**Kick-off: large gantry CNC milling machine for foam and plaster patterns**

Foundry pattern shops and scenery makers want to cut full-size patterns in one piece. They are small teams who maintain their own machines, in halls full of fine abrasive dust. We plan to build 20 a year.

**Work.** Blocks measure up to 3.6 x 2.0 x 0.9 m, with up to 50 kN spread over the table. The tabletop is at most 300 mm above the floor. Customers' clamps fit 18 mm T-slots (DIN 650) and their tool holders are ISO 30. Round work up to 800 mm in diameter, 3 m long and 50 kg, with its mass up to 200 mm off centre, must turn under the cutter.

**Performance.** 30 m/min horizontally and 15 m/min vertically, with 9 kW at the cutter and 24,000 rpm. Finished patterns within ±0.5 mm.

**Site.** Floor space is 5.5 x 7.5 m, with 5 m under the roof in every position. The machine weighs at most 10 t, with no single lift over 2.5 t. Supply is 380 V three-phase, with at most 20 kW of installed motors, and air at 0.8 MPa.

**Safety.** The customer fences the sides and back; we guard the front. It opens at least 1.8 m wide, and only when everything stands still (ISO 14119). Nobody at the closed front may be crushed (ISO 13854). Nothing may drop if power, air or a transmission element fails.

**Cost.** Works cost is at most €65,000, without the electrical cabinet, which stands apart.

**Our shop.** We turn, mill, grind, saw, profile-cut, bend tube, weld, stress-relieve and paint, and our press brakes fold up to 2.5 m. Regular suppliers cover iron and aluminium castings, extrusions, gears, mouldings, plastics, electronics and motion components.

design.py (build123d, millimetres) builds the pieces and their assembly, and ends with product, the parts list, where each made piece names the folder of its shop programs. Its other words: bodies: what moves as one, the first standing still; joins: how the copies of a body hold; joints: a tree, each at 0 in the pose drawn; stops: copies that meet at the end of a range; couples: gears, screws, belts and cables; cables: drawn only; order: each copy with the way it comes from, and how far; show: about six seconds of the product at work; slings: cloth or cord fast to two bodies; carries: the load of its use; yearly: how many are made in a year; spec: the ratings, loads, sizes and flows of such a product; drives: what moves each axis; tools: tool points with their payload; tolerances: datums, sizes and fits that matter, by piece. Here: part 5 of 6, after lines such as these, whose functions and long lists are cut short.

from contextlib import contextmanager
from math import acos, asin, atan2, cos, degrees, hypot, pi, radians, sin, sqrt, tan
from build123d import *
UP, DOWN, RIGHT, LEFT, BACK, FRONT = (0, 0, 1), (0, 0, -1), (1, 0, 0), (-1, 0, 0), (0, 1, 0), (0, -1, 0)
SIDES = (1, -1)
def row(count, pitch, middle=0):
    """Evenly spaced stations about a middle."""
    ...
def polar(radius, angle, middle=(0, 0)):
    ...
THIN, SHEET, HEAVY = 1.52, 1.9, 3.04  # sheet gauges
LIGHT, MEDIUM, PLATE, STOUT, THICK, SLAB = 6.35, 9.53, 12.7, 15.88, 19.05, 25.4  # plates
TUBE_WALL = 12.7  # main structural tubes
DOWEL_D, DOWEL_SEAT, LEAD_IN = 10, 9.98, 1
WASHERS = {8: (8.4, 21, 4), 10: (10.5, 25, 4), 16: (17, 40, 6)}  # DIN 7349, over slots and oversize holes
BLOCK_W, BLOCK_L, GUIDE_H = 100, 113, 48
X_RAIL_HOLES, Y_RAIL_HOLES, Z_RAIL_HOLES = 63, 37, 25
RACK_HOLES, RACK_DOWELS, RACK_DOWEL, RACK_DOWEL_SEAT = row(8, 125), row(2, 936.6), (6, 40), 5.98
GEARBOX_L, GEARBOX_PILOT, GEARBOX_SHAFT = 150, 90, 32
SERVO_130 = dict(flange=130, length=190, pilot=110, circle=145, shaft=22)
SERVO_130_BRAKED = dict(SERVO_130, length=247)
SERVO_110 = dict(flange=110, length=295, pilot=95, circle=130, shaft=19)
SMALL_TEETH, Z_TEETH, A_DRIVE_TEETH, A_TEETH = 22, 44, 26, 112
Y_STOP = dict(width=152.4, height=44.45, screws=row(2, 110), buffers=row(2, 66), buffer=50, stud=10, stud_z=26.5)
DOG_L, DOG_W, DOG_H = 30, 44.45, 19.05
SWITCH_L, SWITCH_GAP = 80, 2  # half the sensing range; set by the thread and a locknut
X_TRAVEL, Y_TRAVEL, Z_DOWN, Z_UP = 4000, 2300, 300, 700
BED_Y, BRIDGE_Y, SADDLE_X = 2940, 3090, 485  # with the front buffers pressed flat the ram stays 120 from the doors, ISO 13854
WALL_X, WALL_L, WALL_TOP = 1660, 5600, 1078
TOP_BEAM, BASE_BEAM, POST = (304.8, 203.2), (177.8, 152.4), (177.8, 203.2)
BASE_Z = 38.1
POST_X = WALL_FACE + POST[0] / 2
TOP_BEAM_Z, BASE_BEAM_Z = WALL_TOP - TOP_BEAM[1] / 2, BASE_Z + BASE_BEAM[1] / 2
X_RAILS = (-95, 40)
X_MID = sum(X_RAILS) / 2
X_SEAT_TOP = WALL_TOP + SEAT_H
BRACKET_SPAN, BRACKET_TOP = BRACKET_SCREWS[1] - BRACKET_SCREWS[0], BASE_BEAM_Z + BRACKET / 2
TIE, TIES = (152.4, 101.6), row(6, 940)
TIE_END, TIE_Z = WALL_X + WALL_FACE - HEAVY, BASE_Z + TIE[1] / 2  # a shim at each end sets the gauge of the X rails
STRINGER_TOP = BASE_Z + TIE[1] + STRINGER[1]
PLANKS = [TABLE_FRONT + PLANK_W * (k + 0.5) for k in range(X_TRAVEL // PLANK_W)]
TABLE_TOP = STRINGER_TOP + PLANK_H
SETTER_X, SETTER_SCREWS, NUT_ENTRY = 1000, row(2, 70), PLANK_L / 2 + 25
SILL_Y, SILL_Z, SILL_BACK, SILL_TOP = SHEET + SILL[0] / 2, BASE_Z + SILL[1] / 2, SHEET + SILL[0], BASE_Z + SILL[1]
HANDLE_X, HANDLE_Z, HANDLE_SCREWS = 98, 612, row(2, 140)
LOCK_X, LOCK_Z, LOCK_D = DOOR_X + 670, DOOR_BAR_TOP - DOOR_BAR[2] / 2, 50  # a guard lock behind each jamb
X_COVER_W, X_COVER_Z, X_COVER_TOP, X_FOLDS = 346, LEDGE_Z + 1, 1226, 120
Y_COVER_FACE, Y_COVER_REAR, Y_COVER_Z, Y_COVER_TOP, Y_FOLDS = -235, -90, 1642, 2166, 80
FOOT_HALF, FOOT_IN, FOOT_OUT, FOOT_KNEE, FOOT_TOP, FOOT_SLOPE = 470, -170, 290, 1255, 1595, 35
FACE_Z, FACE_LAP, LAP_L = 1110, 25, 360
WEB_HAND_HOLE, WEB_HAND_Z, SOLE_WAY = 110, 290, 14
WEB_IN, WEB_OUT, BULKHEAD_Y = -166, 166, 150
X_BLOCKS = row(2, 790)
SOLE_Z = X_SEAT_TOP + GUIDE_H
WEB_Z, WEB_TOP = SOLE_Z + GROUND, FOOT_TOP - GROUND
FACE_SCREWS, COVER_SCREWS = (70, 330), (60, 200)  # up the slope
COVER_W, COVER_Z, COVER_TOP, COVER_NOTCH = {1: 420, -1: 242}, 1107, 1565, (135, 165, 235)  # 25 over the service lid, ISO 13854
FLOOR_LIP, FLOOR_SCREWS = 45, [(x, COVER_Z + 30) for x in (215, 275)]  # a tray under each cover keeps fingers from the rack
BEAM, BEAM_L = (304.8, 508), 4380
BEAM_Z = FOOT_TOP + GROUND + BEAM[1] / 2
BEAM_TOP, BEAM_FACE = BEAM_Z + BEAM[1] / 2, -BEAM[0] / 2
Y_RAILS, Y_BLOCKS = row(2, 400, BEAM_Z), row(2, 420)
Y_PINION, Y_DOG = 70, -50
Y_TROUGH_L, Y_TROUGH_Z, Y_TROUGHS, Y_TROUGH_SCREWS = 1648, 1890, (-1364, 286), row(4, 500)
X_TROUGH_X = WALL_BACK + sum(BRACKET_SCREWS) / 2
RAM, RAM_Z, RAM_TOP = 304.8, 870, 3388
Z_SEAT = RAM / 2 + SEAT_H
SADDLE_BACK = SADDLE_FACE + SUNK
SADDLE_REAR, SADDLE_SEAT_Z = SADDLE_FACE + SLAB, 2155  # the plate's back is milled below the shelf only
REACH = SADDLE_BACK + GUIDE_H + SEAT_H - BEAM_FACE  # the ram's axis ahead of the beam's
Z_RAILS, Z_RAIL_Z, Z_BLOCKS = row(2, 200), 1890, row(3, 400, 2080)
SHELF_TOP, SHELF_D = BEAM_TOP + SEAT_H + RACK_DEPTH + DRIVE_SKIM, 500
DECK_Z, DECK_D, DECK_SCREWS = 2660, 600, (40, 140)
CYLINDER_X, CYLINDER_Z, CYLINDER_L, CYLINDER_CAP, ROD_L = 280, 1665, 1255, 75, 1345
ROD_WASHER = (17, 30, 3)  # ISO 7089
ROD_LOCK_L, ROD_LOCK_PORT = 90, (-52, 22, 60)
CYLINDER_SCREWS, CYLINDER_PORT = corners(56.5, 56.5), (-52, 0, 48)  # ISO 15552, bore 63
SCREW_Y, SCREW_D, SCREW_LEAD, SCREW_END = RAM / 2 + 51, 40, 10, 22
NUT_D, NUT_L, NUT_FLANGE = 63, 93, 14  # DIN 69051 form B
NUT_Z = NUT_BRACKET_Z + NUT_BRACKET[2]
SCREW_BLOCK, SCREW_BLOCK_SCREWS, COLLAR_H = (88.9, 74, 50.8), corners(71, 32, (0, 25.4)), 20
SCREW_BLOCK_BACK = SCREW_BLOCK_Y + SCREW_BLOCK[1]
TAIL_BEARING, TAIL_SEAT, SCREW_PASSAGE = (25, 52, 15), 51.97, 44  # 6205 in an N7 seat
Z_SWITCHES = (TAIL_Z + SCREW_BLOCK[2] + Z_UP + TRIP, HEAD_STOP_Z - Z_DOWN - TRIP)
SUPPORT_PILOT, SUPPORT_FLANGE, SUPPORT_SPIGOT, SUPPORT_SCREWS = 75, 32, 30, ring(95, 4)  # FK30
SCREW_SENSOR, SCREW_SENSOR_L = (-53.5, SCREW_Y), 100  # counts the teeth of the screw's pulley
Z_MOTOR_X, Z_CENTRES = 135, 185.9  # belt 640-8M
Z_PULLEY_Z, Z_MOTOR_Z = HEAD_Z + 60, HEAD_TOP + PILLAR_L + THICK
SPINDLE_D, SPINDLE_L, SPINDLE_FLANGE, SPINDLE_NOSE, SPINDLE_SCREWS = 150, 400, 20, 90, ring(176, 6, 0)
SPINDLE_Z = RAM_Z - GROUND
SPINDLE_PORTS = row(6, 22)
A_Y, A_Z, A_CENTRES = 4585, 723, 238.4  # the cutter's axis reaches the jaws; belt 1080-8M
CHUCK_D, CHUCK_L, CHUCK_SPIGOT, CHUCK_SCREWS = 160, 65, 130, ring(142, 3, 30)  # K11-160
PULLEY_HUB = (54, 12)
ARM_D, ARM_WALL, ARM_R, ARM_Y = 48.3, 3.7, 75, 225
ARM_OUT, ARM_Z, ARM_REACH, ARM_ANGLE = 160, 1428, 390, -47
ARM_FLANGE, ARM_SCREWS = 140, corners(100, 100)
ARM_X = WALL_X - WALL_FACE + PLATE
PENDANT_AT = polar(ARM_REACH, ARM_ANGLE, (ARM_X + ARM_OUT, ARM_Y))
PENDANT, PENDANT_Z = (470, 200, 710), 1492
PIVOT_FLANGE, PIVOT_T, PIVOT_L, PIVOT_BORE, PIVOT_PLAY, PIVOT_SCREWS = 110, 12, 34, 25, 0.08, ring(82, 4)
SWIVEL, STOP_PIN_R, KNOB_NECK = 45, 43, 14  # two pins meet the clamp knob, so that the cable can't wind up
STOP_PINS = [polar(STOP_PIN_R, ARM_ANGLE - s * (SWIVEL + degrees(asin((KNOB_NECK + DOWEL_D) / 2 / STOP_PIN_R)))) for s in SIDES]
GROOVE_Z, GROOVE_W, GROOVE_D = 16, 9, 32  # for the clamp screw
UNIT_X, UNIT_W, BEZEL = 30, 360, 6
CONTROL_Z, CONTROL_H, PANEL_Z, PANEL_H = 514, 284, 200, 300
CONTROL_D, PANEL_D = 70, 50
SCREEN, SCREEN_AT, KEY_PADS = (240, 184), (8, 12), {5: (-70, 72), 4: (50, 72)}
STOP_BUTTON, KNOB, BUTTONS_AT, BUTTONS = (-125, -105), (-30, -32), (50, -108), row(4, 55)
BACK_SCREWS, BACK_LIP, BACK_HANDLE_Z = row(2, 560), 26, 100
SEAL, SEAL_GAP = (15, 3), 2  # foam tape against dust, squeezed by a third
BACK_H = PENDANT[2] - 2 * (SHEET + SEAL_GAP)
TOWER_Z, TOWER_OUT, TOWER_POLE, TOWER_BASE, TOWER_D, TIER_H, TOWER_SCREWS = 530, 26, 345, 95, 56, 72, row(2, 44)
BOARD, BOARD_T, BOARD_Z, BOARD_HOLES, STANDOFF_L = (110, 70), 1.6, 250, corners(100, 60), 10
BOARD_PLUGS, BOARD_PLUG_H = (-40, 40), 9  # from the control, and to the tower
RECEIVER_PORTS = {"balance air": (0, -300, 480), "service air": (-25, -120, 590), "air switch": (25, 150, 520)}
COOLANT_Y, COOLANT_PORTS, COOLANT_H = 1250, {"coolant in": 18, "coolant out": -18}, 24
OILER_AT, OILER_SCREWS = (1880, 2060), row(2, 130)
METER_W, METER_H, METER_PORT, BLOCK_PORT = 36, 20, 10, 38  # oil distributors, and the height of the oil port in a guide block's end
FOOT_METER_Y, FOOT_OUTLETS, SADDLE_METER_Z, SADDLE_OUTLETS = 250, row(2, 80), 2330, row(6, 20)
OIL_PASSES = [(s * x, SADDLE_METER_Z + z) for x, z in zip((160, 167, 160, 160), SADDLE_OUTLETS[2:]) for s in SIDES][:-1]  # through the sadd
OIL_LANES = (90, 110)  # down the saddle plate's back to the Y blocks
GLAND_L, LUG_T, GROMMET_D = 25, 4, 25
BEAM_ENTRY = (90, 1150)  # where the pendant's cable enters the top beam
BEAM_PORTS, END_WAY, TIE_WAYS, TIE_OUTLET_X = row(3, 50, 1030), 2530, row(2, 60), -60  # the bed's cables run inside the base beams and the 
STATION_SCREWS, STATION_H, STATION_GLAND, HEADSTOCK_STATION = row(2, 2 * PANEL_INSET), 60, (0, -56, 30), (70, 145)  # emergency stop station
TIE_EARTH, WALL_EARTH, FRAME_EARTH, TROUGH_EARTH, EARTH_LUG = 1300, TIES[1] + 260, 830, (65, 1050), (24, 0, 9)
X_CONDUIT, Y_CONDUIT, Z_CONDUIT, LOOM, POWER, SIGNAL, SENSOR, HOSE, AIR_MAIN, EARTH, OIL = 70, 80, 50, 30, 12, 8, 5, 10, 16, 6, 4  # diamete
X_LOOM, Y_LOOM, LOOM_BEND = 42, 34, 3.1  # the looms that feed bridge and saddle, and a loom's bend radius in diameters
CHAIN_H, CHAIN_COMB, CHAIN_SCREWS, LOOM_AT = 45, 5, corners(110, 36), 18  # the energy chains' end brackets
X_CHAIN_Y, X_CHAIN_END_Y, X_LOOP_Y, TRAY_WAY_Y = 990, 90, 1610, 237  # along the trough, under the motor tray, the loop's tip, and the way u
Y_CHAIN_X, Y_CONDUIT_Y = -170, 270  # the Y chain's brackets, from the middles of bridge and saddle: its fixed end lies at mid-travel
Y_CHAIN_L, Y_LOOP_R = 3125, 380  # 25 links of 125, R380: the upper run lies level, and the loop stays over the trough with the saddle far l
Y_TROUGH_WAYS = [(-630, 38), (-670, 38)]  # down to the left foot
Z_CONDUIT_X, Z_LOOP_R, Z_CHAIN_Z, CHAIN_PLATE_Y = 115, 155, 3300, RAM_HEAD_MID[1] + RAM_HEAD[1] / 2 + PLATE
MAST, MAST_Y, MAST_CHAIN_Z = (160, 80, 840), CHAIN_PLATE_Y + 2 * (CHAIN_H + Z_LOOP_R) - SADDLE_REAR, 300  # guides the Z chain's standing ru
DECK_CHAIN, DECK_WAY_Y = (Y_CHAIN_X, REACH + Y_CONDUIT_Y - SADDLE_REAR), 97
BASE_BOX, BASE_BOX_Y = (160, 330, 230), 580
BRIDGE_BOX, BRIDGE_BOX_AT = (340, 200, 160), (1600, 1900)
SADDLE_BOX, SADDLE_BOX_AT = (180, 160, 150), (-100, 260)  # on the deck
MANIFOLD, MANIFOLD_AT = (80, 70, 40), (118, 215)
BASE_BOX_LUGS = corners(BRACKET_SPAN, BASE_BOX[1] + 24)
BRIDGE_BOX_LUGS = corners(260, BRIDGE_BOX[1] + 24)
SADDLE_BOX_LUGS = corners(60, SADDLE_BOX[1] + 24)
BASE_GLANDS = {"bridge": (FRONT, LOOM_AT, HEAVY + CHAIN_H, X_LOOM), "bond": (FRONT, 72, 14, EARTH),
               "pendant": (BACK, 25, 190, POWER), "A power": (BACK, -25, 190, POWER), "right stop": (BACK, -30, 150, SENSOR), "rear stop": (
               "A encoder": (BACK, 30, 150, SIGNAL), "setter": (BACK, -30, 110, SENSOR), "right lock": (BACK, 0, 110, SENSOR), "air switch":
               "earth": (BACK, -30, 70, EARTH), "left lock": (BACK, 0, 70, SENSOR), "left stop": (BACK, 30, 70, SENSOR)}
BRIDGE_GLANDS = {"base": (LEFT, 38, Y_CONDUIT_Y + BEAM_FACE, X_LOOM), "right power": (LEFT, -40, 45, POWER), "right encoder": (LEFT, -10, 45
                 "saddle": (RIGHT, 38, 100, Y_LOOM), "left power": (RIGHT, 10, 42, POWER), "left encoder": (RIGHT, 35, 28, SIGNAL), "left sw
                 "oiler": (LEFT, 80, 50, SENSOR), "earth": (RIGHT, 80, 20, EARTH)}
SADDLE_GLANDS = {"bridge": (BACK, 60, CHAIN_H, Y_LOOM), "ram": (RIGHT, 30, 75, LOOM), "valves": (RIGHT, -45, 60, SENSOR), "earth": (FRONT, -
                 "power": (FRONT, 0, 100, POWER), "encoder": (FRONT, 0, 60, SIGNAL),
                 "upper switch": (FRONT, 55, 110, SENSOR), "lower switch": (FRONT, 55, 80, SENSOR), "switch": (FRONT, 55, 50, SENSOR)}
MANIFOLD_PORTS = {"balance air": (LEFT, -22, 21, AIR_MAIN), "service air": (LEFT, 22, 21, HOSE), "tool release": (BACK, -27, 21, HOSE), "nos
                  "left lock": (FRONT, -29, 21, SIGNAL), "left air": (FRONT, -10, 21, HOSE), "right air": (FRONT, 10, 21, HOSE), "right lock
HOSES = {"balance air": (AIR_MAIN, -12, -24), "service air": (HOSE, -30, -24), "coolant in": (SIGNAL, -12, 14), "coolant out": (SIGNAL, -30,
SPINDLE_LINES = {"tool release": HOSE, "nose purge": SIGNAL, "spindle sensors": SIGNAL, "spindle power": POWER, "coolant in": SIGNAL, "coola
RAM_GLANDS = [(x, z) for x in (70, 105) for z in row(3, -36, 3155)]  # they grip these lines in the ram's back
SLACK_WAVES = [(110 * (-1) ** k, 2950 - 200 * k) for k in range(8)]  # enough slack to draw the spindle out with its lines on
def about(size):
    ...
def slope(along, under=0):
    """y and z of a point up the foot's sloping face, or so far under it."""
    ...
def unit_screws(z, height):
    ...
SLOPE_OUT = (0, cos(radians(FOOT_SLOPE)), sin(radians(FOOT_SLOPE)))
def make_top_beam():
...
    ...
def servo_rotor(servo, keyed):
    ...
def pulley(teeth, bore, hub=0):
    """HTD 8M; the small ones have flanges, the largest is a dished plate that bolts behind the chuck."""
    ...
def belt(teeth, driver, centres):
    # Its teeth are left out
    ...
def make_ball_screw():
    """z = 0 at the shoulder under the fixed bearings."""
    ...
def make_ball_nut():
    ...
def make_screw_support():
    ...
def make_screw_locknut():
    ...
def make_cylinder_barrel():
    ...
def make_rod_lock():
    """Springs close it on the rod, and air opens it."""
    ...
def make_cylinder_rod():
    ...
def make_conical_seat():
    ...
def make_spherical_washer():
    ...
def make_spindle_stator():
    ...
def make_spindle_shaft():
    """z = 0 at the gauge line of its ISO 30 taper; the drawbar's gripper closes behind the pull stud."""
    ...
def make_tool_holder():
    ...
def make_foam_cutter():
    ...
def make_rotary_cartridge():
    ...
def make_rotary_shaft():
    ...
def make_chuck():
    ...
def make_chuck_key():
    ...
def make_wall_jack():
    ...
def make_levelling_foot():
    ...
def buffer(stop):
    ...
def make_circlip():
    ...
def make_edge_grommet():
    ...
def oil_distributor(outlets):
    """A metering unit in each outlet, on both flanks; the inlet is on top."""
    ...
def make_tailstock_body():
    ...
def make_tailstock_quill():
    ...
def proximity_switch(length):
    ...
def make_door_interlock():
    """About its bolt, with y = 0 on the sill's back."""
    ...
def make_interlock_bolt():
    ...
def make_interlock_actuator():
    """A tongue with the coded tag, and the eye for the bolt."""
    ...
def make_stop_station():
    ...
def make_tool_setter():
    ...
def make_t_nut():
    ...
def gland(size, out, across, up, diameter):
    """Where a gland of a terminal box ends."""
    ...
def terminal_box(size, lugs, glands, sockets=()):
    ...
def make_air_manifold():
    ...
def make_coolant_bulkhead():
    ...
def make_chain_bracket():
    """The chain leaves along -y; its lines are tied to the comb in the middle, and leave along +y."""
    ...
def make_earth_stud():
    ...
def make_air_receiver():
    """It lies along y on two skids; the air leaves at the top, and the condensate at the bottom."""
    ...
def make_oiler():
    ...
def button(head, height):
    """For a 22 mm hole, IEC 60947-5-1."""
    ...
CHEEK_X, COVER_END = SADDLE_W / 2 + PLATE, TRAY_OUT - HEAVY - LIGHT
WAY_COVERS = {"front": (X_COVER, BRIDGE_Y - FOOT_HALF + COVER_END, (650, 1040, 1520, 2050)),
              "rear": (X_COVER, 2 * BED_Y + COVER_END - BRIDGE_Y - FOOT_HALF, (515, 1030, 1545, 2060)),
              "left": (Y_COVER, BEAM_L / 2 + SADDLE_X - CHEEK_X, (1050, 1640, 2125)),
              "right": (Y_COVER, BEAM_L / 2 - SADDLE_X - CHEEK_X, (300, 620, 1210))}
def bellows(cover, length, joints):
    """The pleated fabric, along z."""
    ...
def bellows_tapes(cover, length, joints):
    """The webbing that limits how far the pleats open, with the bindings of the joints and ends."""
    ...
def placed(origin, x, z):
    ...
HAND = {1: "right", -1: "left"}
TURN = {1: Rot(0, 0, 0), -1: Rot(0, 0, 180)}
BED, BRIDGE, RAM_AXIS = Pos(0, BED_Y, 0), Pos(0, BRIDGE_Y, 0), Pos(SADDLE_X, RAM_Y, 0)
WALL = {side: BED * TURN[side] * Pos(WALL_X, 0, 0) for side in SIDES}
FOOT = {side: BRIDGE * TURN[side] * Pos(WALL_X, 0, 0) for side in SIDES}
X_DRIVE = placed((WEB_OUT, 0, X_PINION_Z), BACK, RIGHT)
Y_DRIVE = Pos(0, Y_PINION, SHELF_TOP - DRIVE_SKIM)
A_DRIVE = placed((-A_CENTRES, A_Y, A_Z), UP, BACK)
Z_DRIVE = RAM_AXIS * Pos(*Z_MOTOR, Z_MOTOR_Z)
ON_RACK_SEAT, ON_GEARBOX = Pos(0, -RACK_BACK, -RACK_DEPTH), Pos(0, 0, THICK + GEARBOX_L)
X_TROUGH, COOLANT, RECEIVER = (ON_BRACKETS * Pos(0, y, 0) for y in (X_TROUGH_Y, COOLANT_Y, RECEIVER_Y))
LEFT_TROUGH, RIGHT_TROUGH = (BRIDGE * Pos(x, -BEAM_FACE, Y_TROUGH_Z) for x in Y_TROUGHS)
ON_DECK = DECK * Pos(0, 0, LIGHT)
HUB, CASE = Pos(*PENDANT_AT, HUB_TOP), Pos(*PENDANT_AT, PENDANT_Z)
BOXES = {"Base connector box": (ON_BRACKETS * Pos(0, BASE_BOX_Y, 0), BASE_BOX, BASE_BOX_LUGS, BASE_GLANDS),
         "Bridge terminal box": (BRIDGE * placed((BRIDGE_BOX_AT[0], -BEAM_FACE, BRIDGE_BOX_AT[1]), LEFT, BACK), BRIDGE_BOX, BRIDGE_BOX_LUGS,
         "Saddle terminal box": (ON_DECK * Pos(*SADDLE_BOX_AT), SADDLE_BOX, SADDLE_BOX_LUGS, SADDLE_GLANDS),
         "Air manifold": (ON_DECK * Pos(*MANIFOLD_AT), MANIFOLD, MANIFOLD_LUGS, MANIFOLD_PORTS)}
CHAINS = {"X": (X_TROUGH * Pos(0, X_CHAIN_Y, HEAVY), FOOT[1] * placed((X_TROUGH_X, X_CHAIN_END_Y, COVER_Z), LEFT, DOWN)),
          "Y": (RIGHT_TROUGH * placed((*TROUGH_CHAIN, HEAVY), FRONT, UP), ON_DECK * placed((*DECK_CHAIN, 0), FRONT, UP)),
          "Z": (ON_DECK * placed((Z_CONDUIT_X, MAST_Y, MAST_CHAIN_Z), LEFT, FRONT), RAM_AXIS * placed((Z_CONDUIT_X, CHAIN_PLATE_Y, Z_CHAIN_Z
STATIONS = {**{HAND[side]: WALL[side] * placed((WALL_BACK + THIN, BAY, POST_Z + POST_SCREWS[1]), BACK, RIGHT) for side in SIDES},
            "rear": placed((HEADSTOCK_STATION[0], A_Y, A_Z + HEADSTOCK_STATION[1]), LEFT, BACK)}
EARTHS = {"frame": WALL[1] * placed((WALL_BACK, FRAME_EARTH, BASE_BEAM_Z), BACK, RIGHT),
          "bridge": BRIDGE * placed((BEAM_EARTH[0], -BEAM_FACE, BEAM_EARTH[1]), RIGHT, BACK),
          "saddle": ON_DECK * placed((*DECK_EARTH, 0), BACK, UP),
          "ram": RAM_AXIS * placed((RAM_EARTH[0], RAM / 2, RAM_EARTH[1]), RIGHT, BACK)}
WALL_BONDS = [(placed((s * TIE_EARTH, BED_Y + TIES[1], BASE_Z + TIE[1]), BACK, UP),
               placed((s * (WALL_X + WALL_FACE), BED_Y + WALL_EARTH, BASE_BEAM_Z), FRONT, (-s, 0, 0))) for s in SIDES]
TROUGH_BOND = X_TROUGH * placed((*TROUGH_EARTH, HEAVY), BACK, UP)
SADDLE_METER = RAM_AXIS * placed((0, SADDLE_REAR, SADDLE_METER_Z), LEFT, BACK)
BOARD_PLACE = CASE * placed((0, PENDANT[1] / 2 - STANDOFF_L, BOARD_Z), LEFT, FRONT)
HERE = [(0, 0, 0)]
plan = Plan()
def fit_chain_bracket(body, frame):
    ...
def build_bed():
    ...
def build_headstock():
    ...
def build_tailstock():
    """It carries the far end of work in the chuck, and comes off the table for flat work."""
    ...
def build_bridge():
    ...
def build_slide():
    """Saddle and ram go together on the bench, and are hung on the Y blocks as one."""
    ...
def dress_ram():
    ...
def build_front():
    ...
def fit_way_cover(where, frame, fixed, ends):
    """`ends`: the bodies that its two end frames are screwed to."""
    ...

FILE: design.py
def fit_covers():
    for side in SIDES:
        plan.on("bridge", FOOT[side])
        outs = {end: (0, end * SLOPE_OUT[1], SLOPE_OUT[2]) for end in SIDES}
        for end, piece in zip(SIDES, ("Foot face A", "Foot face B")):
            plan.put(piece, [(0, end * FOOT_HALF, FACE_Z)], (0, end, 0))
            plan.screws("Button screw M6x16", [(x, end * y, z) for x in (WEB_IN + PLATE / 2, WEB_OUT - PLATE / 2) for y, z in map(slope, FACE_SCREWS)], outs[end])
        if side > 0:
            with plan.group("right motor tray", RIGHT, 600):
                tray = plan.put("Right motor tray", [(0, 0, COVER_Z)])
                plan.screws("Clinch nut M6", [(X_TROUGH_X + a, X_CHAIN_END_Y + b, COVER_Z + HEAVY) for a, b in CHAIN_SCREWS], UP, press=tray)
                plan.put("Edge grommet", [(X_TROUGH_X, TRAY_WAY_Y, COVER_Z + HEAVY)], snap=tray)
                fit_chain_bracket("bridge", CHAINS["X"][1])
        else:
            plan.put("Left motor tray", [(0, 0, COVER_Z)], RIGHT, 600)
        for end in SIDES:
            plan.screws("Button screw M6x12", [(x, end * (FOOT_HALF - LIGHT - HEAVY), z) for x, z in FLOOR_SCREWS], (0, -end, 0))
        with plan.group(HAND[side] + " motor cover", RIGHT, 500):
            cover = plan.put(HAND[side].capitalize() + " motor cover", [(FOOT_OUT, 0, COVER_Z)])
            plan.put("Motor cover end", [(FOOT_OUT + COVER_W[side], 0, COVER_Z)], RIGHT, weld=cover)  # TIG stitches
        for end in SIDES:
            plan.screws("Button screw M6x12", [(FOOT_OUT + FACE_LAP / 2, end * y, z) for y, z in (slope(a, -THIN) for a in COVER_SCREWS)], outs[end])
        for where, y, sense in (("front", BRIDGE_Y - FOOT_HALF, -1), ("rear", 2 * BED_Y + COVER_END, 1)):
            fit_way_cover(where, placed((side * WALL_X, y, X_COVER_Z), RIGHT, FRONT), "frame", ("frame", "bridge")[::sense])
    for where, x, sense in (("left", -BEAM_L / 2, 1), ("right", SADDLE_X + CHEEK_X, -1)):
        fit_way_cover(where, placed((x, BRIDGE_Y, Y_COVER_Z), BACK, RIGHT), "bridge", ("bridge", "saddle")[::sense])


def build_pendant():
    width, depth, height = PENDANT
    plan.on("frame", WALL[1])
    plan.screws("Cable gland", [(*BEAM_ENTRY, WALL_TOP - TOP_BEAM[1])], DOWN)
    plan.on("frame", Pos(ARM_X, ARM_Y, TOP_BEAM_Z))
    plan.screws("Grommet", [(-PLATE, 0, 0)], RIGHT, press=["Top beam-1"])
    with plan.group("pendant arm", path=[(60, 0, 0), (0, 120, 0), (0, 0, 400)]):
        arm = plan.put("Pendant arm", HERE, RIGHT, weld=plan.put("Arm flange", HERE))
        plan.on("frame", HUB * Rot(0, 0, ARM_ANGLE))
        plan.put("Swivel hub", HERE, RIGHT, weld=arm)
    plan.screws("Cap screw M10x25", [(0, *p) for p in ARM_SCREWS], RIGHT)
    plan.on("pendant", CASE)
    units = unit_screws(CONTROL_Z, CONTROL_H) + unit_screws(PANEL_Z, PANEL_H)
    with plan.group("pendant"):
        case = plan.put("Pendant case", HERE)
        plan.put("Pendant floor", [(0, 0, SHEET)], BACK, 250, weld=case)  # to the bottom and both sides
        plan.screws("Clinch nut M4", [(x, SHEET - depth / 2, z) for x, z in units], BACK, press=case)
        plan.screws("Clinch nut M4", [(SHEET - width / 2, y, TOWER_Z) for y in TOWER_SCREWS], RIGHT, press=case)
        plan.screws("Cable gland", [(0, 0, SHEET + LIGHT)], UP)
        with plan.group("pivot", DOWN):
            pivot = plan.put("Swivel pivot", [(0, 0, -PIVOT_T)])
            pins = plan.screws("Dowel", [(*p, 0) for p in STOP_PINS], DOWN, 40, press=pivot)
            plan.screws("Grommet", [(0, 0, -PIVOT_T - PIVOT_L)], DOWN, press=pivot)
        plan.screws("Cap screw M6x20", [(*p, -PIVOT_T) for p in PIVOT_SCREWS], DOWN)
    plan.on("frame", HUB * Rot(0, 0, ARM_ANGLE))
    clamp = plan.screws("Clamp knob", [(GROOVE_D / 2 + 20, 0, -GROOVE_Z)], RIGHT)
    plan.joint("pendant", "hinge", "pendant", range=list(about(2 * SWIVEL)), holds_by=clamp + pivot)
    plan.stops += [{"joint": "pendant", "at": s * SWIVEL, "between": [pin, *clamp]} for s, pin in zip(SIDES, pins)]
    plan.on("pendant", CASE * placed((UNIT_X, -depth / 2, CONTROL_Z), RIGHT, FRONT))
    plan.step([plan.copy("CNC control"), plan.copy("Screen", (*SCREEN_AT, BEZEL - 4))])
    plan.on("pendant", CASE * placed((UNIT_X, -depth / 2, PANEL_Z), RIGHT, FRONT))
    controls = [("Letter keys", KEY_PADS[5]), ("Number keys", KEY_PADS[4]), ("Push buttons", BUTTONS_AT), ("Emergency stop button", STOP_BUTTON), ("Override knob", KNOB)]
    panel, *fitted = plan.step([plan.copy("Machine panel"), *[plan.copy(piece, (*p, BEZEL)) for piece, p in controls]])
    plan.joins += [[pad, panel, "glue"] for pad in fitted[:3]]  # self-adhesive key pads
    plan.on("pendant", CASE)
    plan.screws("Button screw M4x12", [(x, -depth / 2 - BEZEL, z) for x, z in units], FRONT)
    plan.on("pendant", CASE * Pos(-width / 2, 0, TOWER_Z))
    tower, z = [plan.copy("Tower bracket")], 16
    for piece, high in (("Tower pole", TOWER_POLE), ("Tower base", TOWER_BASE), ("Green lamp", TIER_H), ("Amber lamp", TIER_H), ("Red lamp", TIER_H), ("Tower cap", 0)):
        tower.append(plan.copy(piece, (-TOWER_OUT, 0, z)))
        z += high
    plan.step(tower, LEFT)
    plan.screws("Button screw M4x12", [(-LUG_T, y, 0) for y in TOWER_SCREWS], LEFT)
    plan.on("pendant", CASE * Pos(0, depth / 2, height / 2))
    with plan.group("pendant back", BACK):
        back = plan.put("Pendant back", HERE)
        plan.put("Door handle", [Pos(0, 0, BACK_HANDLE_Z) * TURN[-1]], BACK)
        plan.screws("Button screw M6x12", [(0, -THIN, BACK_HANDLE_Z + z) for z in HANDLE_SCREWS], FRONT)
        for side in SIDES:
            plan.put("Foam seal", [(0, -16, side * (BACK_H + SEAL[1]) / 2)], (0, 0, side), 20, glue=back)
            plan.screws("Clinch nut M4", [(side * (width / 2 - SHEET - THIN), -16, z) for z in BACK_SCREWS], (-side, 0, 0), press=back)
        plan.on("pendant", BOARD_PLACE)
        plan.put("Standoff", [(*p, -STANDOFF_L) for p in BOARD_HOLES], DOWN, 20, press=back)
        plan.put("Lamp board", HERE)
        plan.screws("Button screw M3x8", [(*p, BOARD_T) for p in BOARD_HOLES], UP)
    for side in SIDES:
        plan.screws("Button screw M4x12", [(side * width / 2, -16, z) for z in BACK_SCREWS], (side, 0, 0))


# The ranges are the control's limits, with switches and buffers beyond; it also keeps the ram off headstock and tailstock
X_RANGE = [BED_Y - BRIDGE_Y + y for y in about(X_TRAVEL)]
Y_RANGE = [x - SADDLE_X for x in about(Y_TRAVEL)]
plan.joint("X", "slide", "bridge", (0, BRIDGE_Y, SOLE_Z), BACK, range=X_RANGE)
plan.on("bridge", RAM_AXIS)
plan.joint("Y", "slide", "saddle", (0, SADDLE_BACK, BEAM_Z), RIGHT, range=Y_RANGE)
plan.on("saddle", RAM_AXIS)
plan.joint("Z", "slide", "ram", (0, SCREW_Y, Z_BLOCKS[1]), UP, range=[-Z_DOWN, Z_UP])
for stage in (build_bed, build_headstock, build_tailstock, build_bridge, build_slide, dress_ram, build_front, fit_covers, build_pendant):
    stage()


# ================================================================ cables and hoses, routes
def at(frame, *point):
    return (frame * Pos(*point)).position


def port(box, name, clear=60):
    """The end of a gland, and a point straight out from it."""
    frame, size, _, glands = BOXES[box]
    tip = Vector(gland(size, *glands[name]))
    return [at(frame, *tip), at(frame, *(tip + Vector(glands[name][0]) * clear))]


def plug(frame, servo, which, clear=60):
    """A point before a servo's power (0) or encoder (1) socket, and the socket."""
    x, y, z = servo_plugs(servo)[which]
    return [at(frame, x, y + clear, z), at(frame, x, y, z)]


def cable(diameter, body, *route, finish="black rubber", radius=None, then=None):
    """A cable through corner points, where None keeps the coordinate before. `then`: the body that carries the last so many of its points."""
    points = [Vector(*route[0])]
    for point in route[1:]:
        points.append(Vector(*(old if new is None else new for old, new in zip(points[-1], point))))
    ways = [(b - a).normalized() for a, b in zip(points, points[1:])]
    through = [(points[0], ways[0])]
    for corner, before, after in zip(points[1:], ways, ways[1:]):
        cut = (radius or 3.6 * diameter) * tan(radians(before.get_angle(after) / 2))
        through += [(corner - before * cut, before), (corner + after * cut, after)] if cut > 1 else [(corner, after)]
    through.append((points[-1], ways[-1]))
    other, count = then or (body, 0)
    return {"d": diameter, "finish": finish,
            "through": [[other if k >= len(through) - count else body, [round(v, 1) for v in p], [round(v, 4) for v in w]] for k, (p, w) in enumerate(through)]}


ORANGE, GREEN, BLUE, GREEN_YELLOW = "#e8721c plastic", "#3c9a46 plastic", "#2d6fc0 plastic", "#9ac41e plastic"
AMBER = "#d9b45a plastic"
LEADS = ((POWER, "power", ORANGE), (SIGNAL, "encoder", GREEN))
BASE, ON_BRIDGE, ON_SADDLE, VALVES = BOXES


def lug(stud):
    """A point before an earth terminal, and the terminal."""
    return [at(stud, EARTH_LUG[0] + clear, *EARTH_LUG[1:]) for clear in (30, 0)]


def comb(axis, end, across, up=0, clear=60):
    """Where a line leaves the fixed (0) or moving (1) bracket of a chain, and a point straight out from it."""
    return [at(CHAINS[axis][end], across, CHAIN_COMB + y, CHAIN_H + up) for y in (0, clear)]


def conduits():
    # Three plastic energy chains, which bend one way only and so carry themselves, take all leads and hoses across the axes; they are drawn round
    ends = {axis: [at(frame, 0, -CHAIN_COMB, CHAIN_H) for frame in frames] for axis, frames in CHAINS.items()}
    start, end = ends["X"]
    yield cable(X_CONDUIT, "frame", start, (None, X_LOOP_Y, None), (None, None, end.Z), end, radius=(end.Z - start.Z) / 2 - 10, finish="black plastic", then=("bridge", 4))
    start, end = ends["Y"]
    runs = Y_CHAIN_L - pi * Y_LOOP_R - (end.Z - start.Z - 2 * Y_LOOP_R)  # the lower and the upper run together
    tip = (start.X + end.X - runs) / 2 - Y_LOOP_R
    yield cable(Y_CONDUIT, "bridge", start, (tip, None, None), (None, None, end.Z), end, radius=Y_LOOP_R, finish="#ecebe2 plastic", then=("saddle", 1))
    start, end = ends["Z"]
    top = end.Z + Z_UP / 2 + CHAIN_H + Z_LOOP_R  # the loop rises half as far as the ram
    yield cable(Z_CONDUIT, "saddle", start, (None, None, top), (None, end.Y, None), end, radius=Z_LOOP_R - 1, finish="black plastic", then=("ram", 5))


def bed_hoses():
    """They lie on the wall brackets, beside the connector box."""
    for (name, (d, *place)), lane in zip(HOSES.items(), (195, 175, 245, 230)):
        end, before = comb("X", 0, *place, 150)
        floor = BRACKET_TOP + d / 2 + 1
        if name in RECEIVER_PORTS:
            start = at(RECEIVER, *RECEIVER_PORTS[name])
            source = [start, start + Vector(0, 0, 65), (WALL_X + lane, BED_Y + COOLANT_Y + 120, None), (None, None, floor)]
        else:
            start = at(COOLANT, COOLANT_PORTS[name], -40, COOLANT_H / 2)
            source = [start, start - Vector(0, 30, 0), (WALL_X + lane, start.Y - 130, floor)]
        yield cable(d, "frame", *source, (None, before.Y + 110, None), before, end, finish=BLUE)


def bed_cables():
    def ducted(name, entry, y, z, lane, offset=(0, 0)):
        """From the box into the right base beam, and along inside it to a hole in its inner wall."""
        start = BED_Y + BEAM_PORTS[entry] + offset[0]
        ramp, floor = 200 if y > start else -200, BASE_Z + TUBE_WALL + 8
        return [port(BASE, name)[0], (None, start, None), (WALL_X + 120 - offset[1], None, None), (None, None, BASE_BEAM_Z + offset[1]), (WALL_X + POST_X + lane, None, None),
                (None, start + ramp, floor), (None, y - ramp, None), (None, y, z)]

    def station(where):
        return [at(STATIONS[where], *(Vector(STATION_GLAND) - Vector(0, clear, 0))) for clear in (60, 0)]

    front, rear = ([BED_Y + tie + y for y in TIE_WAYS] for tie in (TIES[0], TIES[-1]))
    end_way, lock, left = BED_Y - END_WAY, SILL_BACK + LOCK_D, -WALL_X - POST_X
    yield cable(X_LOOM, "frame", port(BASE, "bridge")[0], comb("X", 0, LOOM_AT)[0])
    for k, (d, lead, colour) in enumerate(LEADS):
        socket = plug(A_DRIVE * ON_GEARBOX, SERVO_130_BRAKED, k)[1]
        yield cable(d, "frame", *ducted("A " + lead, 2 - k, rear[k] + 4 * k, TIE_Z, 35 * k - 35, (4 * k, 0)), (TIE_OUTLET_X, None, None), (None, None, 260),
                    (None, socket.Y, 400), (None, None, socket.Z), socket, finish=colour)
    before, end = station("rear")
    yield cable(SENSOR, "frame", *ducted("rear stop", 1, rear[1] - 5, TIE_Z, -15, (-5, 0)), (TIE_OUTLET_X, None, None), (None, None, STRINGER_TOP + THICK + 5), (end.X, end.Y, None), end)
    before, end = station("right")
    yield cable(SENSOR, "frame", port(BASE, "right stop")[0], (None, end.Y, None), (end.X, None, None), end)
    before, end = station("left")
    yield cable(SENSOR, "frame", *ducted("left stop", 0, front[1], TIE_Z, -30, (4, -4)), (left, None, None), (None, BED_Y - BEAM_PORTS[0], BASE_BEAM_Z), (end.X, None, None), before, end)
    yield cable(SENSOR, "frame", *ducted("left lock", 0, front[0], TIE_Z, -15, (-4, -4)), (left, None, None), (None, end_way, BASE_BEAM_Z), (-LOCK_X, None, None), (None, lock, None))
    yield cable(SENSOR, "frame", *ducted("right lock", 0, end_way - 4, BASE_BEAM_Z, 15, (4, 4)), (LOCK_X, None, None), (None, lock, None))
    yield cable(SENSOR, "frame", *ducted("setter", 0, end_way + 4, BASE_BEAM_Z, 0, (-4, 4)), (SETTER_X, None, None), (None, None, TABLE_TOP + 25), (None, PLANKS[0] - 22, None))
    end = at(RECEIVER, *RECEIVER_PORTS["air switch"])
    yield cable(SENSOR, "frame", port(BASE, "air switch")[0], (None, BED_Y + COOLANT_Y + 200, None), (end.X, None, end.Z + 40), (None, end.Y, None), end)
    before, end = lug(EARTHS["frame"])
    yield cable(EARTH, "frame", port(BASE, "earth")[0], (None, before.Y, None), before, end, finish=GREEN_YELLOW)
    yield cable(EARTH, "frame", *port(BASE, "bond", 30), *lug(TROUGH_BOND), finish=GREEN_YELLOW)
    for tie, wall in WALL_BONDS:
        yield cable(EARTH, "frame", *lug(tie)[::-1], *lug(wall), finish=GREEN_YELLOW)
    control = at(CASE, 0, CONTROL_D - PENDANT[1] / 2, CONTROL_Z - 80)
    yield cable(POWER, "frame", port(BASE, "pendant")[0], (None, BED_Y + BEAM_ENTRY[1], None), (None, None, 500), (WALL_X + BEAM_ENTRY[0], None, 700), (None, None, TOP_BEAM_Z),
                (WALL_X, BED_Y, None), (None, ARM_Y, None), (ARM_X + ARM_OUT - 4, None, None), (None, None, ARM_Z - 7), (*PENDANT_AT, None), (None, None, PENDANT_Z + 100),
                (None, PENDANT_AT[1] + 30, PENDANT_Z + 330), (None, None, control.Z), control, radius=38, then=("pendant", 7))


def along_trough(diameter, lane, x):
    """Into the Y trough's open end, and along its floor to x."""
    floor = Y_TROUGH_Z + HEAVY + diameter / 2 + 1
    return [(Y_TROUGHS[1] + Y_TROUGH_L / 2 + 60, BRIDGE_Y + lane, floor), (x, None, None)]


def to_left_foot(diameter, lane, way, offset):
    """Along the Y trough, and down through its floor."""
    x, y, z = at(LEFT_TROUGH, *Y_TROUGH_WAYS[way], 55 + 20 * way)
    return [*along_trough(diameter, lane, x + 350 + 200 * way), (x + 150 + 200 * way, y + offset, z), (x, None, None)]


def bridge_cables():
    start, end = comb("X", 1, -LOOM_AT)[0], port(ON_BRIDGE, "base")[0]
    yield cable(X_LOOM, "bridge", start, (None, end.Y, None), (None, None, end.Z), end, radius=LOOM_BEND * X_LOOM)
    end, before = comb("Y", 0, LOOM_AT)
    yield cable(Y_LOOM, "bridge", *port(ON_BRIDGE, "saddle"), *along_trough(Y_LOOM, Y_CONDUIT_Y - LOOM_AT, before.X + 200), before, end, radius=LOOM_BEND * Y_LOOM)
    end, before = comb("Y", 0, -LOOM_AT)  # the hoses pass under the terminal box in one sleeve
    yield cable(LOOM, "bridge", comb("X", 1, LOOM_AT)[0], (None, BRIDGE_Y + Y_CONDUIT_Y, None), (None, None, 1740), (BRIDGE_BOX_AT[0] - 220, end.Y, None),
                *along_trough(LOOM, Y_CONDUIT_Y + LOOM_AT, before.X + 200), before, end, radius=LOOM_BEND * X_LOOM, finish=BLUE)
    for k, (d, lead, colour) in enumerate(LEADS):
        before, socket = plug(FOOT[1] * X_DRIVE * ON_GEARBOX, SERVO_130, k, 120 + 30 * k)
        yield cable(d, "bridge", *port(ON_BRIDGE, "right " + lead, 220 + 25 * k), (None, None, before.Z), before, socket, finish=colour)
        before, socket = plug(FOOT[-1] * X_DRIVE * ON_GEARBOX, SERVO_130, k, 120 + 30 * k)
        yield cable(d, "bridge", *port(ON_BRIDGE, "left " + lead), *to_left_foot(d, 194 - 14 * k, k, 3), (None, None, before.Z), before, socket, finish=colour)
    switches = {side: at(FOOT[side], X_MID, 0, WALL_TOP + DOG_H + SWITCH_GAP + SWITCH_L) for side in SIDES}
    inside = {side: [(None, None, WEB_Z + WEB_HAND_Z), (None, BRIDGE_Y, None), (switches[side].X, None, None), switches[side]] for side in SIDES}
    yield cable(SENSOR, "bridge", *port(ON_BRIDGE, "switch", 200), *inside[1])
    yield cable(SENSOR, "bridge", *port(ON_BRIDGE, "left switch"), *to_left_foot(SENSOR, 170, 1, -5), *inside[-1])
    yield cable(SENSOR, "bridge", port(ON_BRIDGE, "oiler")[0], (OILER_AT[0], None, None), (None, None, OILER_AT[1] - 45))
    yield cable(EARTH, "bridge", *port(ON_BRIDGE, "earth", 30), *lug(EARTHS["bridge"]), finish=GREEN_YELLOW)


def saddle_cables():
    start, end = comb("Y", 1, LOOM_AT)[0], port(ON_SADDLE, "bridge")[0]
    yield cable(Y_LOOM, "saddle", start, (end.X, None, None), end, radius=LOOM_BEND * Y_LOOM)
    end, before = comb("Z", 0, -LOOM_AT)
    yield cable(LOOM, "saddle", port(ON_SADDLE, "ram")[0], (end.X, None, None), before, end, radius=LOOM_BEND * LOOM)
    start = port(ON_SADDLE, "valves")[0]
    yield cable(SENSOR, "saddle", start, (SADDLE_X + MANIFOLD_AT[0] - MANIFOLD[0] / 2, None, None))
    for k, (d, lead, colour) in enumerate(LEADS):
        before, socket = plug(RAM_AXIS * Pos(0, REACH, 0) * Y_DRIVE * ON_GEARBOX, SERVO_130, k, 80 - 30 * k)
        yield cable(d, "saddle", *port(ON_SADDLE, lead, 66 - 20 * k), (None, None, DECK_Z - 55 + 15 * k), (None, before.Y, None), before, socket, finish=colour)
    switch = at(RAM_AXIS, 0, REACH + Y_DOG, BEAM_TOP + DOG_H + SWITCH_GAP + SWITCH_L)
    yield cable(SENSOR, "saddle", *port(ON_SADDLE, "switch", 42), (None, None, switch.Z + 150), switch + Vector(0, 0, 60), switch)
    for name, z, clear in zip(("lower switch", "upper switch"), Z_SWITCHES, (52, 62)):
        switch = at(RAM_AXIS, 0, SCREW_BLOCK_BACK + SWITCH_GAP + SWITCH_L, z)
        yield cable(SENSOR, "saddle", *port(ON_SADDLE, name, clear), (switch.X, None, z), switch)
    yield cable(EARTH, "saddle", *port(ON_SADDLE, "earth", 15), *lug(EARTHS["saddle"]), finish=GREEN_YELLOW)

def saddle_hoses():
    for (name, (d, across, up)), lane in zip(HOSES.items(), (0, 18, 8, 22)):
        start = [comb("Y", 1, across, up)[0], (SADDLE_X + lane, None, None)]
        if name in MANIFOLD_PORTS:
            end = port(VALVES, name)[0]
            yield cable(d, "saddle", *start, (None, end.Y, None), end, finish=BLUE, radius=3.1 * d)
        else:
            end, before = comb("Z", 0, -across, up)
            turn = at(ON_DECK, lane, MAST_Y - MAST[1] - 40 + lane, 140)
            yield cable(d, "saddle", *start, (None, None, turn.Z), turn, (end.X, None, None), before, end, finish=BLUE)
    for name, across in (("tool release", 22), ("nose purge", 5)):
        start, end = port(VALVES, name)[0], comb("Z", 0, across, -20)[0]
        yield cable(SPINDLE_LINES[name], "saddle", start, (end.X, end.Y, None), end, finish=BLUE)
    for side in SIDES:
        for line, d, z, fitting, level in ((" air", HOSE, CYLINDER_Z + ROD_LOCK_L, CYLINDER_PORT, 210), (" lock", SIGNAL, CYLINDER_Z, ROD_LOCK_PORT, 210 - 20 * side)):
            inlet = at(RAM_AXIS * TURN[side] * Pos(CYLINDER_X, 0, z), *fitting)
            yield cable(d, "saddle", *port(VALVES, HAND[side] + line, 52), (None, None, DECK_Z - 80), (None, BRIDGE_Y - 70, SHELF_TOP + level),
                        (inlet.X, None, None), (None, inlet.Y, None), inlet, finish=BLUE)


def ram_cables():
    for k, (d, lead, colour) in enumerate(LEADS):
        socket = plug(Z_DRIVE * Rot(0, 0, 90), SERVO_110, k)[1]
        yield cable(d, "ram", *comb("Z", 1, 15, 18 + 14 * k, 90), (SADDLE_X - 15 * k, None, None), (None, None, socket.Z), (None, socket.Y, None), socket, finish=colour)
    colours = (BLUE, BLUE, GREEN, ORANGE, BLUE, BLUE)
    for k, (d, (x, z), socket, colour) in enumerate(zip(SPINDLE_LINES.values(), RAM_GLANDS, SPINDLE_PORTS, colours)):
        start = comb("Z", 1, -30 + 20 * (k // 3), -30 + 16 * (k % 3))[0]
        inside = [(x, RAM / 2 + 60, z), (x, 40 + 20 * (k % 3), z), *((socket, *p) for p in SLACK_WAVES),
                  *((socket, 0, SPINDLE_Z + SPINDLE_L + GLAND_L + clear) for clear in (130, 0))]
        yield cable(d, "ram", start, (None, None, z), *(at(RAM_AXIS, *p) for p in inside), finish=colour)
    sensor = at(RAM_AXIS, *SCREW_SENSOR, Z_PULLEY_Z - SWITCH_GAP - SCREW_SENSOR_L)
    yield cable(SENSOR, "ram", *comb("Z", 1, -34, 10, 55), (sensor.X, None, None), (None, sensor.Y, None), sensor)
    stud = lug(EARTHS["ram"])[1]
    yield cable(EARTH, "ram", comb("Z", 1, 32, -30)[0], (None, None, stud.Z), (None, stud.Y, None), stud, finish=GREEN_YELLOW)


def oil_lines():
    """From the pump to a distributor on each foot and on the saddle, and on to every guide block and the ball nut. The racks are greased by hand."""
    def line(body, frame, *points):
        return cable(OIL, body, *(at(frame, *p) for p in points), finish=AMBER)

    (x, z), lane, hand_hole = OILER_AT, BRIDGE_Y + 172, WEB_Z + 310
    end, before = comb("Y", 0, 36, 30)
    past_box = (BRIDGE_BOX_AT[0] - 220, None, None)
    yield cable(OIL, "bridge", (x - 55, BRIDGE_Y + 215, z + 30), past_box, *along_trough(OIL, 215, before.X + 200), before, end, finish=AMBER)
    mains = {1: [(WALL_X + 325, None, None)], -1: [past_box, *to_left_foot(OIL, 163, 0, -7)]}
    for side in SIDES:
        inside = [(325, 20, hand_hole), (0, 20, hand_hole), (0, 90, 1370), (X_MID, FOOT_METER_Y, 1370), (X_MID, FOOT_METER_Y, WEB_Z + METER_H)]
        yield cable(OIL, "bridge", (x + side * 55, lane, z - 30), *mains[side], (None, None, hand_hole), *(at(FOOT[side], *p) for p in inside), finish=AMBER)
        for rail_x, s in zip(X_RAILS, (-1, 1)):
            for outlet, face in zip(FOOT_OUTLETS, about(2 * X_BLOCKS[1] - BLOCK_L)):
                y, high, low = FOOT_METER_Y + outlet, WEB_Z + METER_PORT, X_SEAT_TOP + BLOCK_PORT
                yield line("bridge", FOOT[side], (X_MID + s * METER_W / 2, y, high), (rail_x, y, high), (rail_x, y, low), (rail_x, face, low))
    way = at(ON_DECK, 0, DECK_WAY_Y - 14, 170)
    yield cable(OIL, "saddle", comb("Y", 1, 0, 30)[0], (way.X, None, None), (None, None, way.Z), (way.X + 15, way.Y, None), (None, None, SADDLE_METER_Z),
                *(at(SADDLE_METER, 0, 0, METER_H + k) for k in (20, 0)), finish=AMBER)
    back, front, y_port = SADDLE_REAR + METER_PORT, Z_SEAT + BLOCK_PORT, SADDLE_BACK + GUIDE_H - BLOCK_PORT
    for s in SIDES:
        for outlet, lane, rail_z in zip(SADDLE_OUTLETS, OIL_LANES, Y_RAILS):
            spots = [(METER_W / 2, back, SADDLE_METER_Z + outlet), (lane, back, SADDLE_METER_Z + outlet), (lane, y_port, rail_z), (Y_BLOCKS[1] - BLOCK_L / 2, y_port, rail_z)]
            yield line("saddle", RAM_AXIS, *((s * a, b, c) for a, b, c in spots))
    faces = [face for face in (Z_BLOCKS[1] + BLOCK_L / 2, Z_BLOCKS[0] + BLOCK_L / 2, Z_BLOCKS[2] - BLOCK_L / 2) for _ in SIDES]
    for (x, z), face, s in zip(OIL_PASSES, faces, SIDES * 3):
        level, rail_x = min(z, face + 45), s * Z_RAILS[1]
        spots = dict.fromkeys([(x, z), (x, level), (rail_x, level), (rail_x, face)])
        yield line("saddle", RAM_AXIS, (s * METER_W / 2, back, z), (x, back, z), *((a, front, b) for a, b in spots))
    (x, z), before, nipple = OIL_PASSES[-1], *((*polar(r, 30, (0, SCREW_Y)), NUT_Z + NUT_FLANGE / 2) for r in (66, 46.5))
    yield line("saddle", RAM_AXIS, (METER_W / 2, back, z), (x, back, z), (x, before[1], z), (x, *before[1:]), before, nipple)


def pendant_cables():
    width, depth, _ = PENDANT
    control, panel = CONTROL_D - depth / 2, PANEL_D - depth / 2
    yield cable(SIGNAL, "pendant", *(at(CASE, 130, y, z) for y, z in ((control, CONTROL_Z - 80), (40, CONTROL_Z - 80), (40, PANEL_Z + 80), (panel, PANEL_Z + 80))))
    inlet, outlet = (at(BOARD_PLACE, x, 0, BOARD_T + BOARD_PLUG_H) for x in BOARD_PLUGS)
    yield cable(SENSOR, "pendant", inlet, inlet + Vector(0, -45, 0), (None, None, PENDANT_Z + CONTROL_Z), (None, PENDANT_AT[1] + control, None))
    yield cable(SENSOR, "pendant", outlet, (None, PENDANT_AT[1], None), (None, None, PENDANT_Z + TOWER_Z), at(CASE, -width / 2, 0, TOWER_Z))


def copies(piece, shape):
    return [place * shape for place in plan.places[piece]]


if __name__ == "__main__":
    assembly = Compound(children=[
        *copies("Way cover bellows front", bellows(*WAY_COVERS["front"])),  # Way cover bellows front
        *copies("Way cover bellows tapes front", bellows_tapes(*WAY_COVERS["front"])),  # Way cover bellows tapes front
        *copies("Way cover bellows rear", bellows(*WAY_COVERS["rear"])),  # Way cover bellows rear
        *copies("Way cover bellows tapes rear", bellows_tapes(*WAY_COVERS["rear"])),  # Way cover bellows tapes rear
        *copies("Way cover bellows left", bellows(*WAY_COVERS["left"])),  # Way cover bellows left
        *copies("Way cover bellows tapes left", bellows_tapes(*WAY_COVERS["left"])),  # Way cover bellows tapes left
        *copies("Way cover bellows right", bellows(*WAY_COVERS["right"])),  # Way cover bellows right
        *copies("Way cover bellows tapes right", bellows_tapes(*WAY_COVERS["right"])),  # Way cover bellows tapes right
        *copies("Cross tie", make_cross_tie()),  # Cross tie
        *copies("Tie flange", make_tie_flange()),  # Tie flange
        *copies("Stringer", make_stringer()),  # Stringer
        *copies("Tie shim", make_tie_shim()),  # Tie shim
        *copies("Base beam", make_base_beam()),  # Base beam
        *copies("Floor plate", make_floor_plate()),  # Floor plate
        *copies("Wall post", make_wall_post()),  # Wall post
        *copies("Top beam", make_top_beam()),  # Top beam
        *copies("Wall end cap", make_wall_end_cap()),  # Wall end cap
        *copies("X rail seat", make_x_rail_seat()),  # X rail seat
        *copies("X rack seat", make_x_rack_seat()),  # X rack seat
        *copies("Wall bracket", make_wall_bracket()),  # Wall bracket
        *copies("Table plank", make_table_plank()),  # Table plank
        *copies("Step plate", make_step_plate()),  # Step plate
        *copies("End dog", make_end_dog()),  # End dog
        *copies("Wall liner", make_wall_liner()),  # Wall liner
        *copies("Cover gutter", make_cover_gutter()),  # Cover gutter
        *copies("Side panel", make_side_panel()),  # Side panel
        *copies("X trough", make_x_trough()),  # X trough
        *copies("Headstock base", make_headstock_base()),  # Headstock base
        *copies("Headstock plate", make_headstock_plate()),  # Headstock plate
        *copies("Headstock rib", make_headstock_rib()),  # Headstock rib
        *copies("Drive plate", make_drive_plate()),  # Drive plate
        *copies("Belt guard face", make_belt_guard_face()),  # Belt guard face
        *copies("Belt guard rim", make_belt_guard_rim()),  # Belt guard rim
        *copies("Stand foot", make_stand_foot()),  # Stand foot
        *copies("Stand column", make_stand_column()),  # Stand column
        *copies("Stand top", make_stand_top()),  # Stand top
        *copies("Foot sole", make_foot_sole()),  # Foot sole
        *copies("Foot bulkhead", make_foot_bulkhead()),  # Foot bulkhead
        *copies("Inner web", make_inner_web()),  # Inner web
        *copies("Outer web", make_outer_web()),  # Outer web
        *copies("Foot top", make_foot_top()),  # Foot top
        *copies("Jack block", make_jack_block()),  # Jack block
        *copies("Bridge beam", make_bridge_beam()),  # Bridge beam
        *copies("Beam rib", make_beam_rib()),  # Beam rib
        *copies("Rib rod", make_rib_rod()),  # Rib rod
        *copies("Cover guide", make_cover_guide()),  # Cover guide
        *copies("Beam pad", make_beam_pad()),  # Beam pad
        *copies("Y rail seat", make_y_rail_seat()),  # Y rail seat
        *copies("Y rack seat", make_y_rack_seat()),  # Y rack seat
        *copies("Beam end plate", make_beam_end_plate()),  # Beam end plate
        *copies("Y end stop", make_y_end_stop()),  # Y end stop
        *copies("Y trough", make_y_trough()),  # Y trough
        *copies("Ram tube", make_ram_tube()),  # Ram tube
        *copies("Screw pad", make_screw_pad()),  # Screw pad
        *copies("Fitting shim", make_fitting_shim()),  # Fitting shim
        *copies("Chain plate", make_chain_plate()),  # Chain plate
        *copies("Z rail seat", make_z_rail_seat()),  # Z rail seat
        *copies("Ram chock", make_ram_chock()),  # Ram chock
        *copies("Ram foot", make_ram_foot()),  # Ram foot
        *copies("Ram head", make_ram_head()),  # Ram head
        *copies("Motor pillar", make_motor_pillar()),  # Motor pillar
        *copies("Nut bracket", make_nut_bracket()),  # Nut bracket
        *copies("Screw block", make_screw_block()),  # Screw block
        *copies("Saddle plate", make_saddle_plate()),  # Saddle plate
        *copies("Block riser", make_block_riser()),  # Block riser
        *copies("Saddle cheek", make_saddle_cheek()),  # Saddle cheek
        *copies("Cylinder seat", make_cylinder_seat()),  # Cylinder seat
        *copies("Saddle shelf", make_saddle_shelf()),  # Saddle shelf
        *copies("Saddle gusset", make_saddle_gusset()),  # Saddle gusset
        *copies("Saddle deck", make_saddle_deck()),  # Saddle deck
        *copies("Chain mast", make_chain_mast()),  # Chain mast
        *copies("Z motor plate", make_z_motor_plate()),  # Z motor plate
        *copies("Ram side", make_ram_side()),  # Ram side
        *copies("Ram cover", make_ram_cover()),  # Ram cover
        *copies("Ram hood", make_ram_hood()),  # Ram hood
        *copies("Hood lid", make_hood_lid()),  # Hood lid
        *copies("Sill", make_sill()),  # Sill
        *copies("Pocket wall", make_pocket_wall()),  # Pocket wall
        *copies("Right door", make_right_door()),  # Right door
        *copies("Door bar", make_door_bar()),  # Door bar
        *copies("Door stile", make_door_stile()),  # Door stile
        *copies("Window pane", make_window_pane()),  # Window pane
        *copies("Glazing strip", make_glazing_strip()),  # Glazing strip
        *copies("Right housing", make_right_housing()),  # Right housing
        *copies("Left door", make_left_door()),  # Left door
        *copies("Left housing", make_left_housing()),  # Left housing
        *copies("Right rear panel", make_right_rear_panel()),  # Right rear panel
        *copies("Left rear panel", make_left_rear_panel()),  # Left rear panel
        *copies("Rear strap", make_rear_strap()),  # Rear strap
        *copies("Cover tray", make_cover_tray()),  # Cover tray
        *copies("Tray doubler", make_tray_doubler()),  # Tray doubler
        *copies("Tray gusset", make_tray_gusset()),  # Tray gusset
        *copies("X end stop", make_x_end_stop()),  # X end stop
        *copies("Service lid", make_service_lid()),  # Service lid
        *copies("Foot face A", make_foot_face_a()),  # Foot face A
        *copies("Foot face B", make_foot_face_b()),  # Foot face B
        *copies("Right motor tray", make_right_motor_tray()),  # Right motor tray
        *copies("Left motor tray", make_left_motor_tray()),  # Left motor tray
        *copies("Right motor cover", make_right_motor_cover()),  # Right motor cover
        *copies("Motor cover end", make_motor_cover_end()),  # Motor cover end
        *copies("Left motor cover", make_left_motor_cover()),  # Left motor cover
        *copies("Arm flange", make_arm_flange()),  # Arm flange
        *copies("Pendant arm", make_pendant_arm()),  # Pendant arm
        *copies("Swivel hub", make_swivel_hub()),  # Swivel hub
        *copies("Pendant case", make_pendant_case()),  # Pendant case
        *copies("Pendant floor", make_pendant_floor()),  # Pendant floor
        *copies("Swivel pivot", make_swivel_pivot()),  # Swivel pivot
        *copies("Pendant back", make_pendant_back()),  # Pendant back
        *copies("Lamp board", make_lamp_board()),  # Lamp board
        *copies("Levelling foot", make_levelling_foot()),  # Levelling foot
        *copies("Earth stud", make_earth_stud()),  # Earth stud
        *copies("Wall jack", make_wall_jack()),  # Wall jack
        *copies("Jack nut", nut("ISO4032 M20")),  # Jack nut
        *copies("Dowel", dowel(DOWEL_D, 30)),  # Dowel
        *copies("Rack dowel", dowel(*RACK_DOWEL)),  # Rack dowel
        *copies("X rail", rail(X_RAIL_HOLES)),  # X rail
        *copies("Guide block", make_guide_block()),  # Guide block
        *copies("Rack", make_rack()),  # Rack
        *copies("T-nut", make_t_nut()),  # T-nut
        *copies("Tool setter", make_tool_setter()),  # Tool setter
        *copies("Clinch nut M6", clinch_nut(6)),  # Clinch nut M6
        *copies("Base connector box", terminal_box(BASE_BOX, BASE_BOX_LUGS, BASE_GLANDS, row(3, 90))),  # Base connector box
        *copies("Air receiver", make_air_receiver()),  # Air receiver
        *copies("Coolant bulkhead", make_coolant_bulkhead()),  # Coolant bulkhead
        *copies("Chain bracket", make_chain_bracket()),  # Chain bracket
        *copies("Emergency stop station", make_stop_station()),  # Emergency stop station
        *copies("Station stop button", button(48, 34)),  # Station stop button
        *copies("Hex spacer", make_hex_spacer()),  # Hex spacer
        *copies("Rotary cartridge", make_rotary_cartridge()),  # Rotary cartridge
        *copies("Rotary shaft", make_rotary_shaft()),  # Rotary shaft
        *copies("Chuck pulley", pulley(A_TEETH, CHUCK_SPIGOT)),  # Chuck pulley
        *copies("Chuck", make_chuck()),  # Chuck
        *copies("Chuck key", make_chuck_key()),  # Chuck key
        *copies("Locating pin", make_locating_pin()),  # Locating pin
        *copies("Gearbox case", make_gearbox_case()),  # Gearbox case
        *copies("Gearbox output", make_gearbox_output()),  # Gearbox output
        *copies("Gearbox input", make_gearbox_input()),  # Gearbox input
        *copies("Servo stator", servo_stator(SERVO_130)),  # Servo stator
        *copies("Servo rotor", servo_rotor(SERVO_130, keyed=False)),  # Servo rotor
        *copies("A servo stator", servo_stator(SERVO_130_BRAKED)),  # A servo stator
        *copies("A servo rotor", servo_rotor(SERVO_130_BRAKED, keyed=False)),  # A servo rotor
        *copies("A drive pulley", pulley(A_DRIVE_TEETH, GEARBOX_SHAFT, PULLEY_HUB[1])),  # A drive pulley
        *copies("A belt", belt(A_TEETH, A_DRIVE_TEETH, A_CENTRES)),  # A belt
        *copies("Washer M8", sleeve(*WASHERS[8])),  # Washer M8
        *copies("Washer M10", sleeve(*WASHERS[10])),  # Washer M10
        *copies("Washer M16", sleeve(*WASHERS[16])),  # Washer M16
        *copies("Tailstock body", make_tailstock_body()),  # Tailstock body
        *copies("Tailstock quill", make_tailstock_quill()),  # Tailstock quill
        *copies("Overtravel switch", proximity_switch(SWITCH_L)),  # Overtravel switch
        *copies("Screw sensor", proximity_switch(SCREW_SENSOR_L)),  # Screw sensor
        *copies("Switch nut", nut("ISO4035 M12x1")),  # Switch nut
        *copies("Foot oil distributor", oil_distributor(FOOT_OUTLETS)),  # Foot oil distributor
        *copies("Y rail", rail(Y_RAIL_HOLES)),  # Y rail
        *copies("Y buffer", buffer(Y_STOP)),  # Y buffer
        *copies("Oiler", make_oiler()),  # Oiler
        *copies("Pinion", make_pinion()),  # Pinion
        *copies("Pinion washer", sleeve(13, 44, 4)),  # Pinion washer
        *copies("Bridge terminal box", terminal_box(BRIDGE_BOX, BRIDGE_BOX_LUGS, BRIDGE_GLANDS)),  # Bridge terminal box
        *copies("Ball screw", make_ball_screw()),  # Ball screw
        *copies("Ball nut", make_ball_nut()),  # Ball nut
        *copies("Buffer collar", sleeve(SCREW_PASSAGE, 62, COLLAR_H)),  # Buffer collar
        *copies("Tail bearing outer", sleeve(33.7, *TAIL_BEARING[1:])),  # Tail bearing outer
        *copies("Tail bearing inner", sleeve(TAIL_BEARING[0], 33.6, TAIL_BEARING[2])),  # Tail bearing inner
        *copies("Circlip", make_circlip()),  # Circlip
        *copies("Screw support", make_screw_support()),  # Screw support
        *copies("Support inner rings", sleeve(30, 50, SUPPORT_SPIGOT + SUPPORT_FLANGE)),  # Support inner rings
        *copies("Screw locknut", make_screw_locknut()),  # Screw locknut
        *copies("Screw pulley", pulley(Z_TEETH, SCREW_END)),  # Screw pulley
        *copies("Z rail", rail(Z_RAIL_HOLES)),  # Z rail
        *copies("Saddle oil distributor", oil_distributor(SADDLE_OUTLETS)),  # Saddle oil distributor
        *copies("Cylinder barrel", make_cylinder_barrel()),  # Cylinder barrel
        *copies("Rod lock", make_rod_lock()),  # Rod lock
        *copies("Cylinder rod", make_cylinder_rod()),  # Cylinder rod
        *copies("Rod washer", sleeve(*ROD_WASHER)),  # Rod washer
        *copies("Conical seat", make_conical_seat()),  # Conical seat
        *copies("Spherical washer", make_spherical_washer()),  # Spherical washer
        *copies("Rod nut", nut("ISO4035 M16x1.5")),  # Rod nut
        *copies("Saddle terminal box", terminal_box(SADDLE_BOX, SADDLE_BOX_LUGS, SADDLE_GLANDS)),  # Saddle terminal box
        *copies("Z servo stator", servo_stator(SERVO_110)),  # Z servo stator
        *copies("Z servo rotor", servo_rotor(SERVO_110, keyed=True)),  # Z servo rotor
        *copies("Z motor pulley", pulley(SMALL_TEETH, SERVO_110["shaft"])),  # Z motor pulley
        *copies("Z belt", belt(Z_TEETH, SMALL_TEETH, Z_CENTRES)),  # Z belt
        *copies("Spindle stator", make_spindle_stator()),  # Spindle stator
        *copies("Spindle shaft", make_spindle_shaft()),  # Spindle shaft
        *copies("Tool holder", make_tool_holder()),  # Tool holder
        *copies("Foam cutter", make_foam_cutter()),  # Foam cutter
        *copies("Edge grommet", make_edge_grommet()),  # Edge grommet
        *copies("Air manifold", make_air_manifold()),  # Air manifold
        *copies("Door interlock", make_door_interlock()),  # Door interlock
        *copies("Interlock bolt", make_interlock_bolt()),  # Interlock bolt
        *copies("Interlock actuator", make_interlock_actuator()),  # Interlock actuator
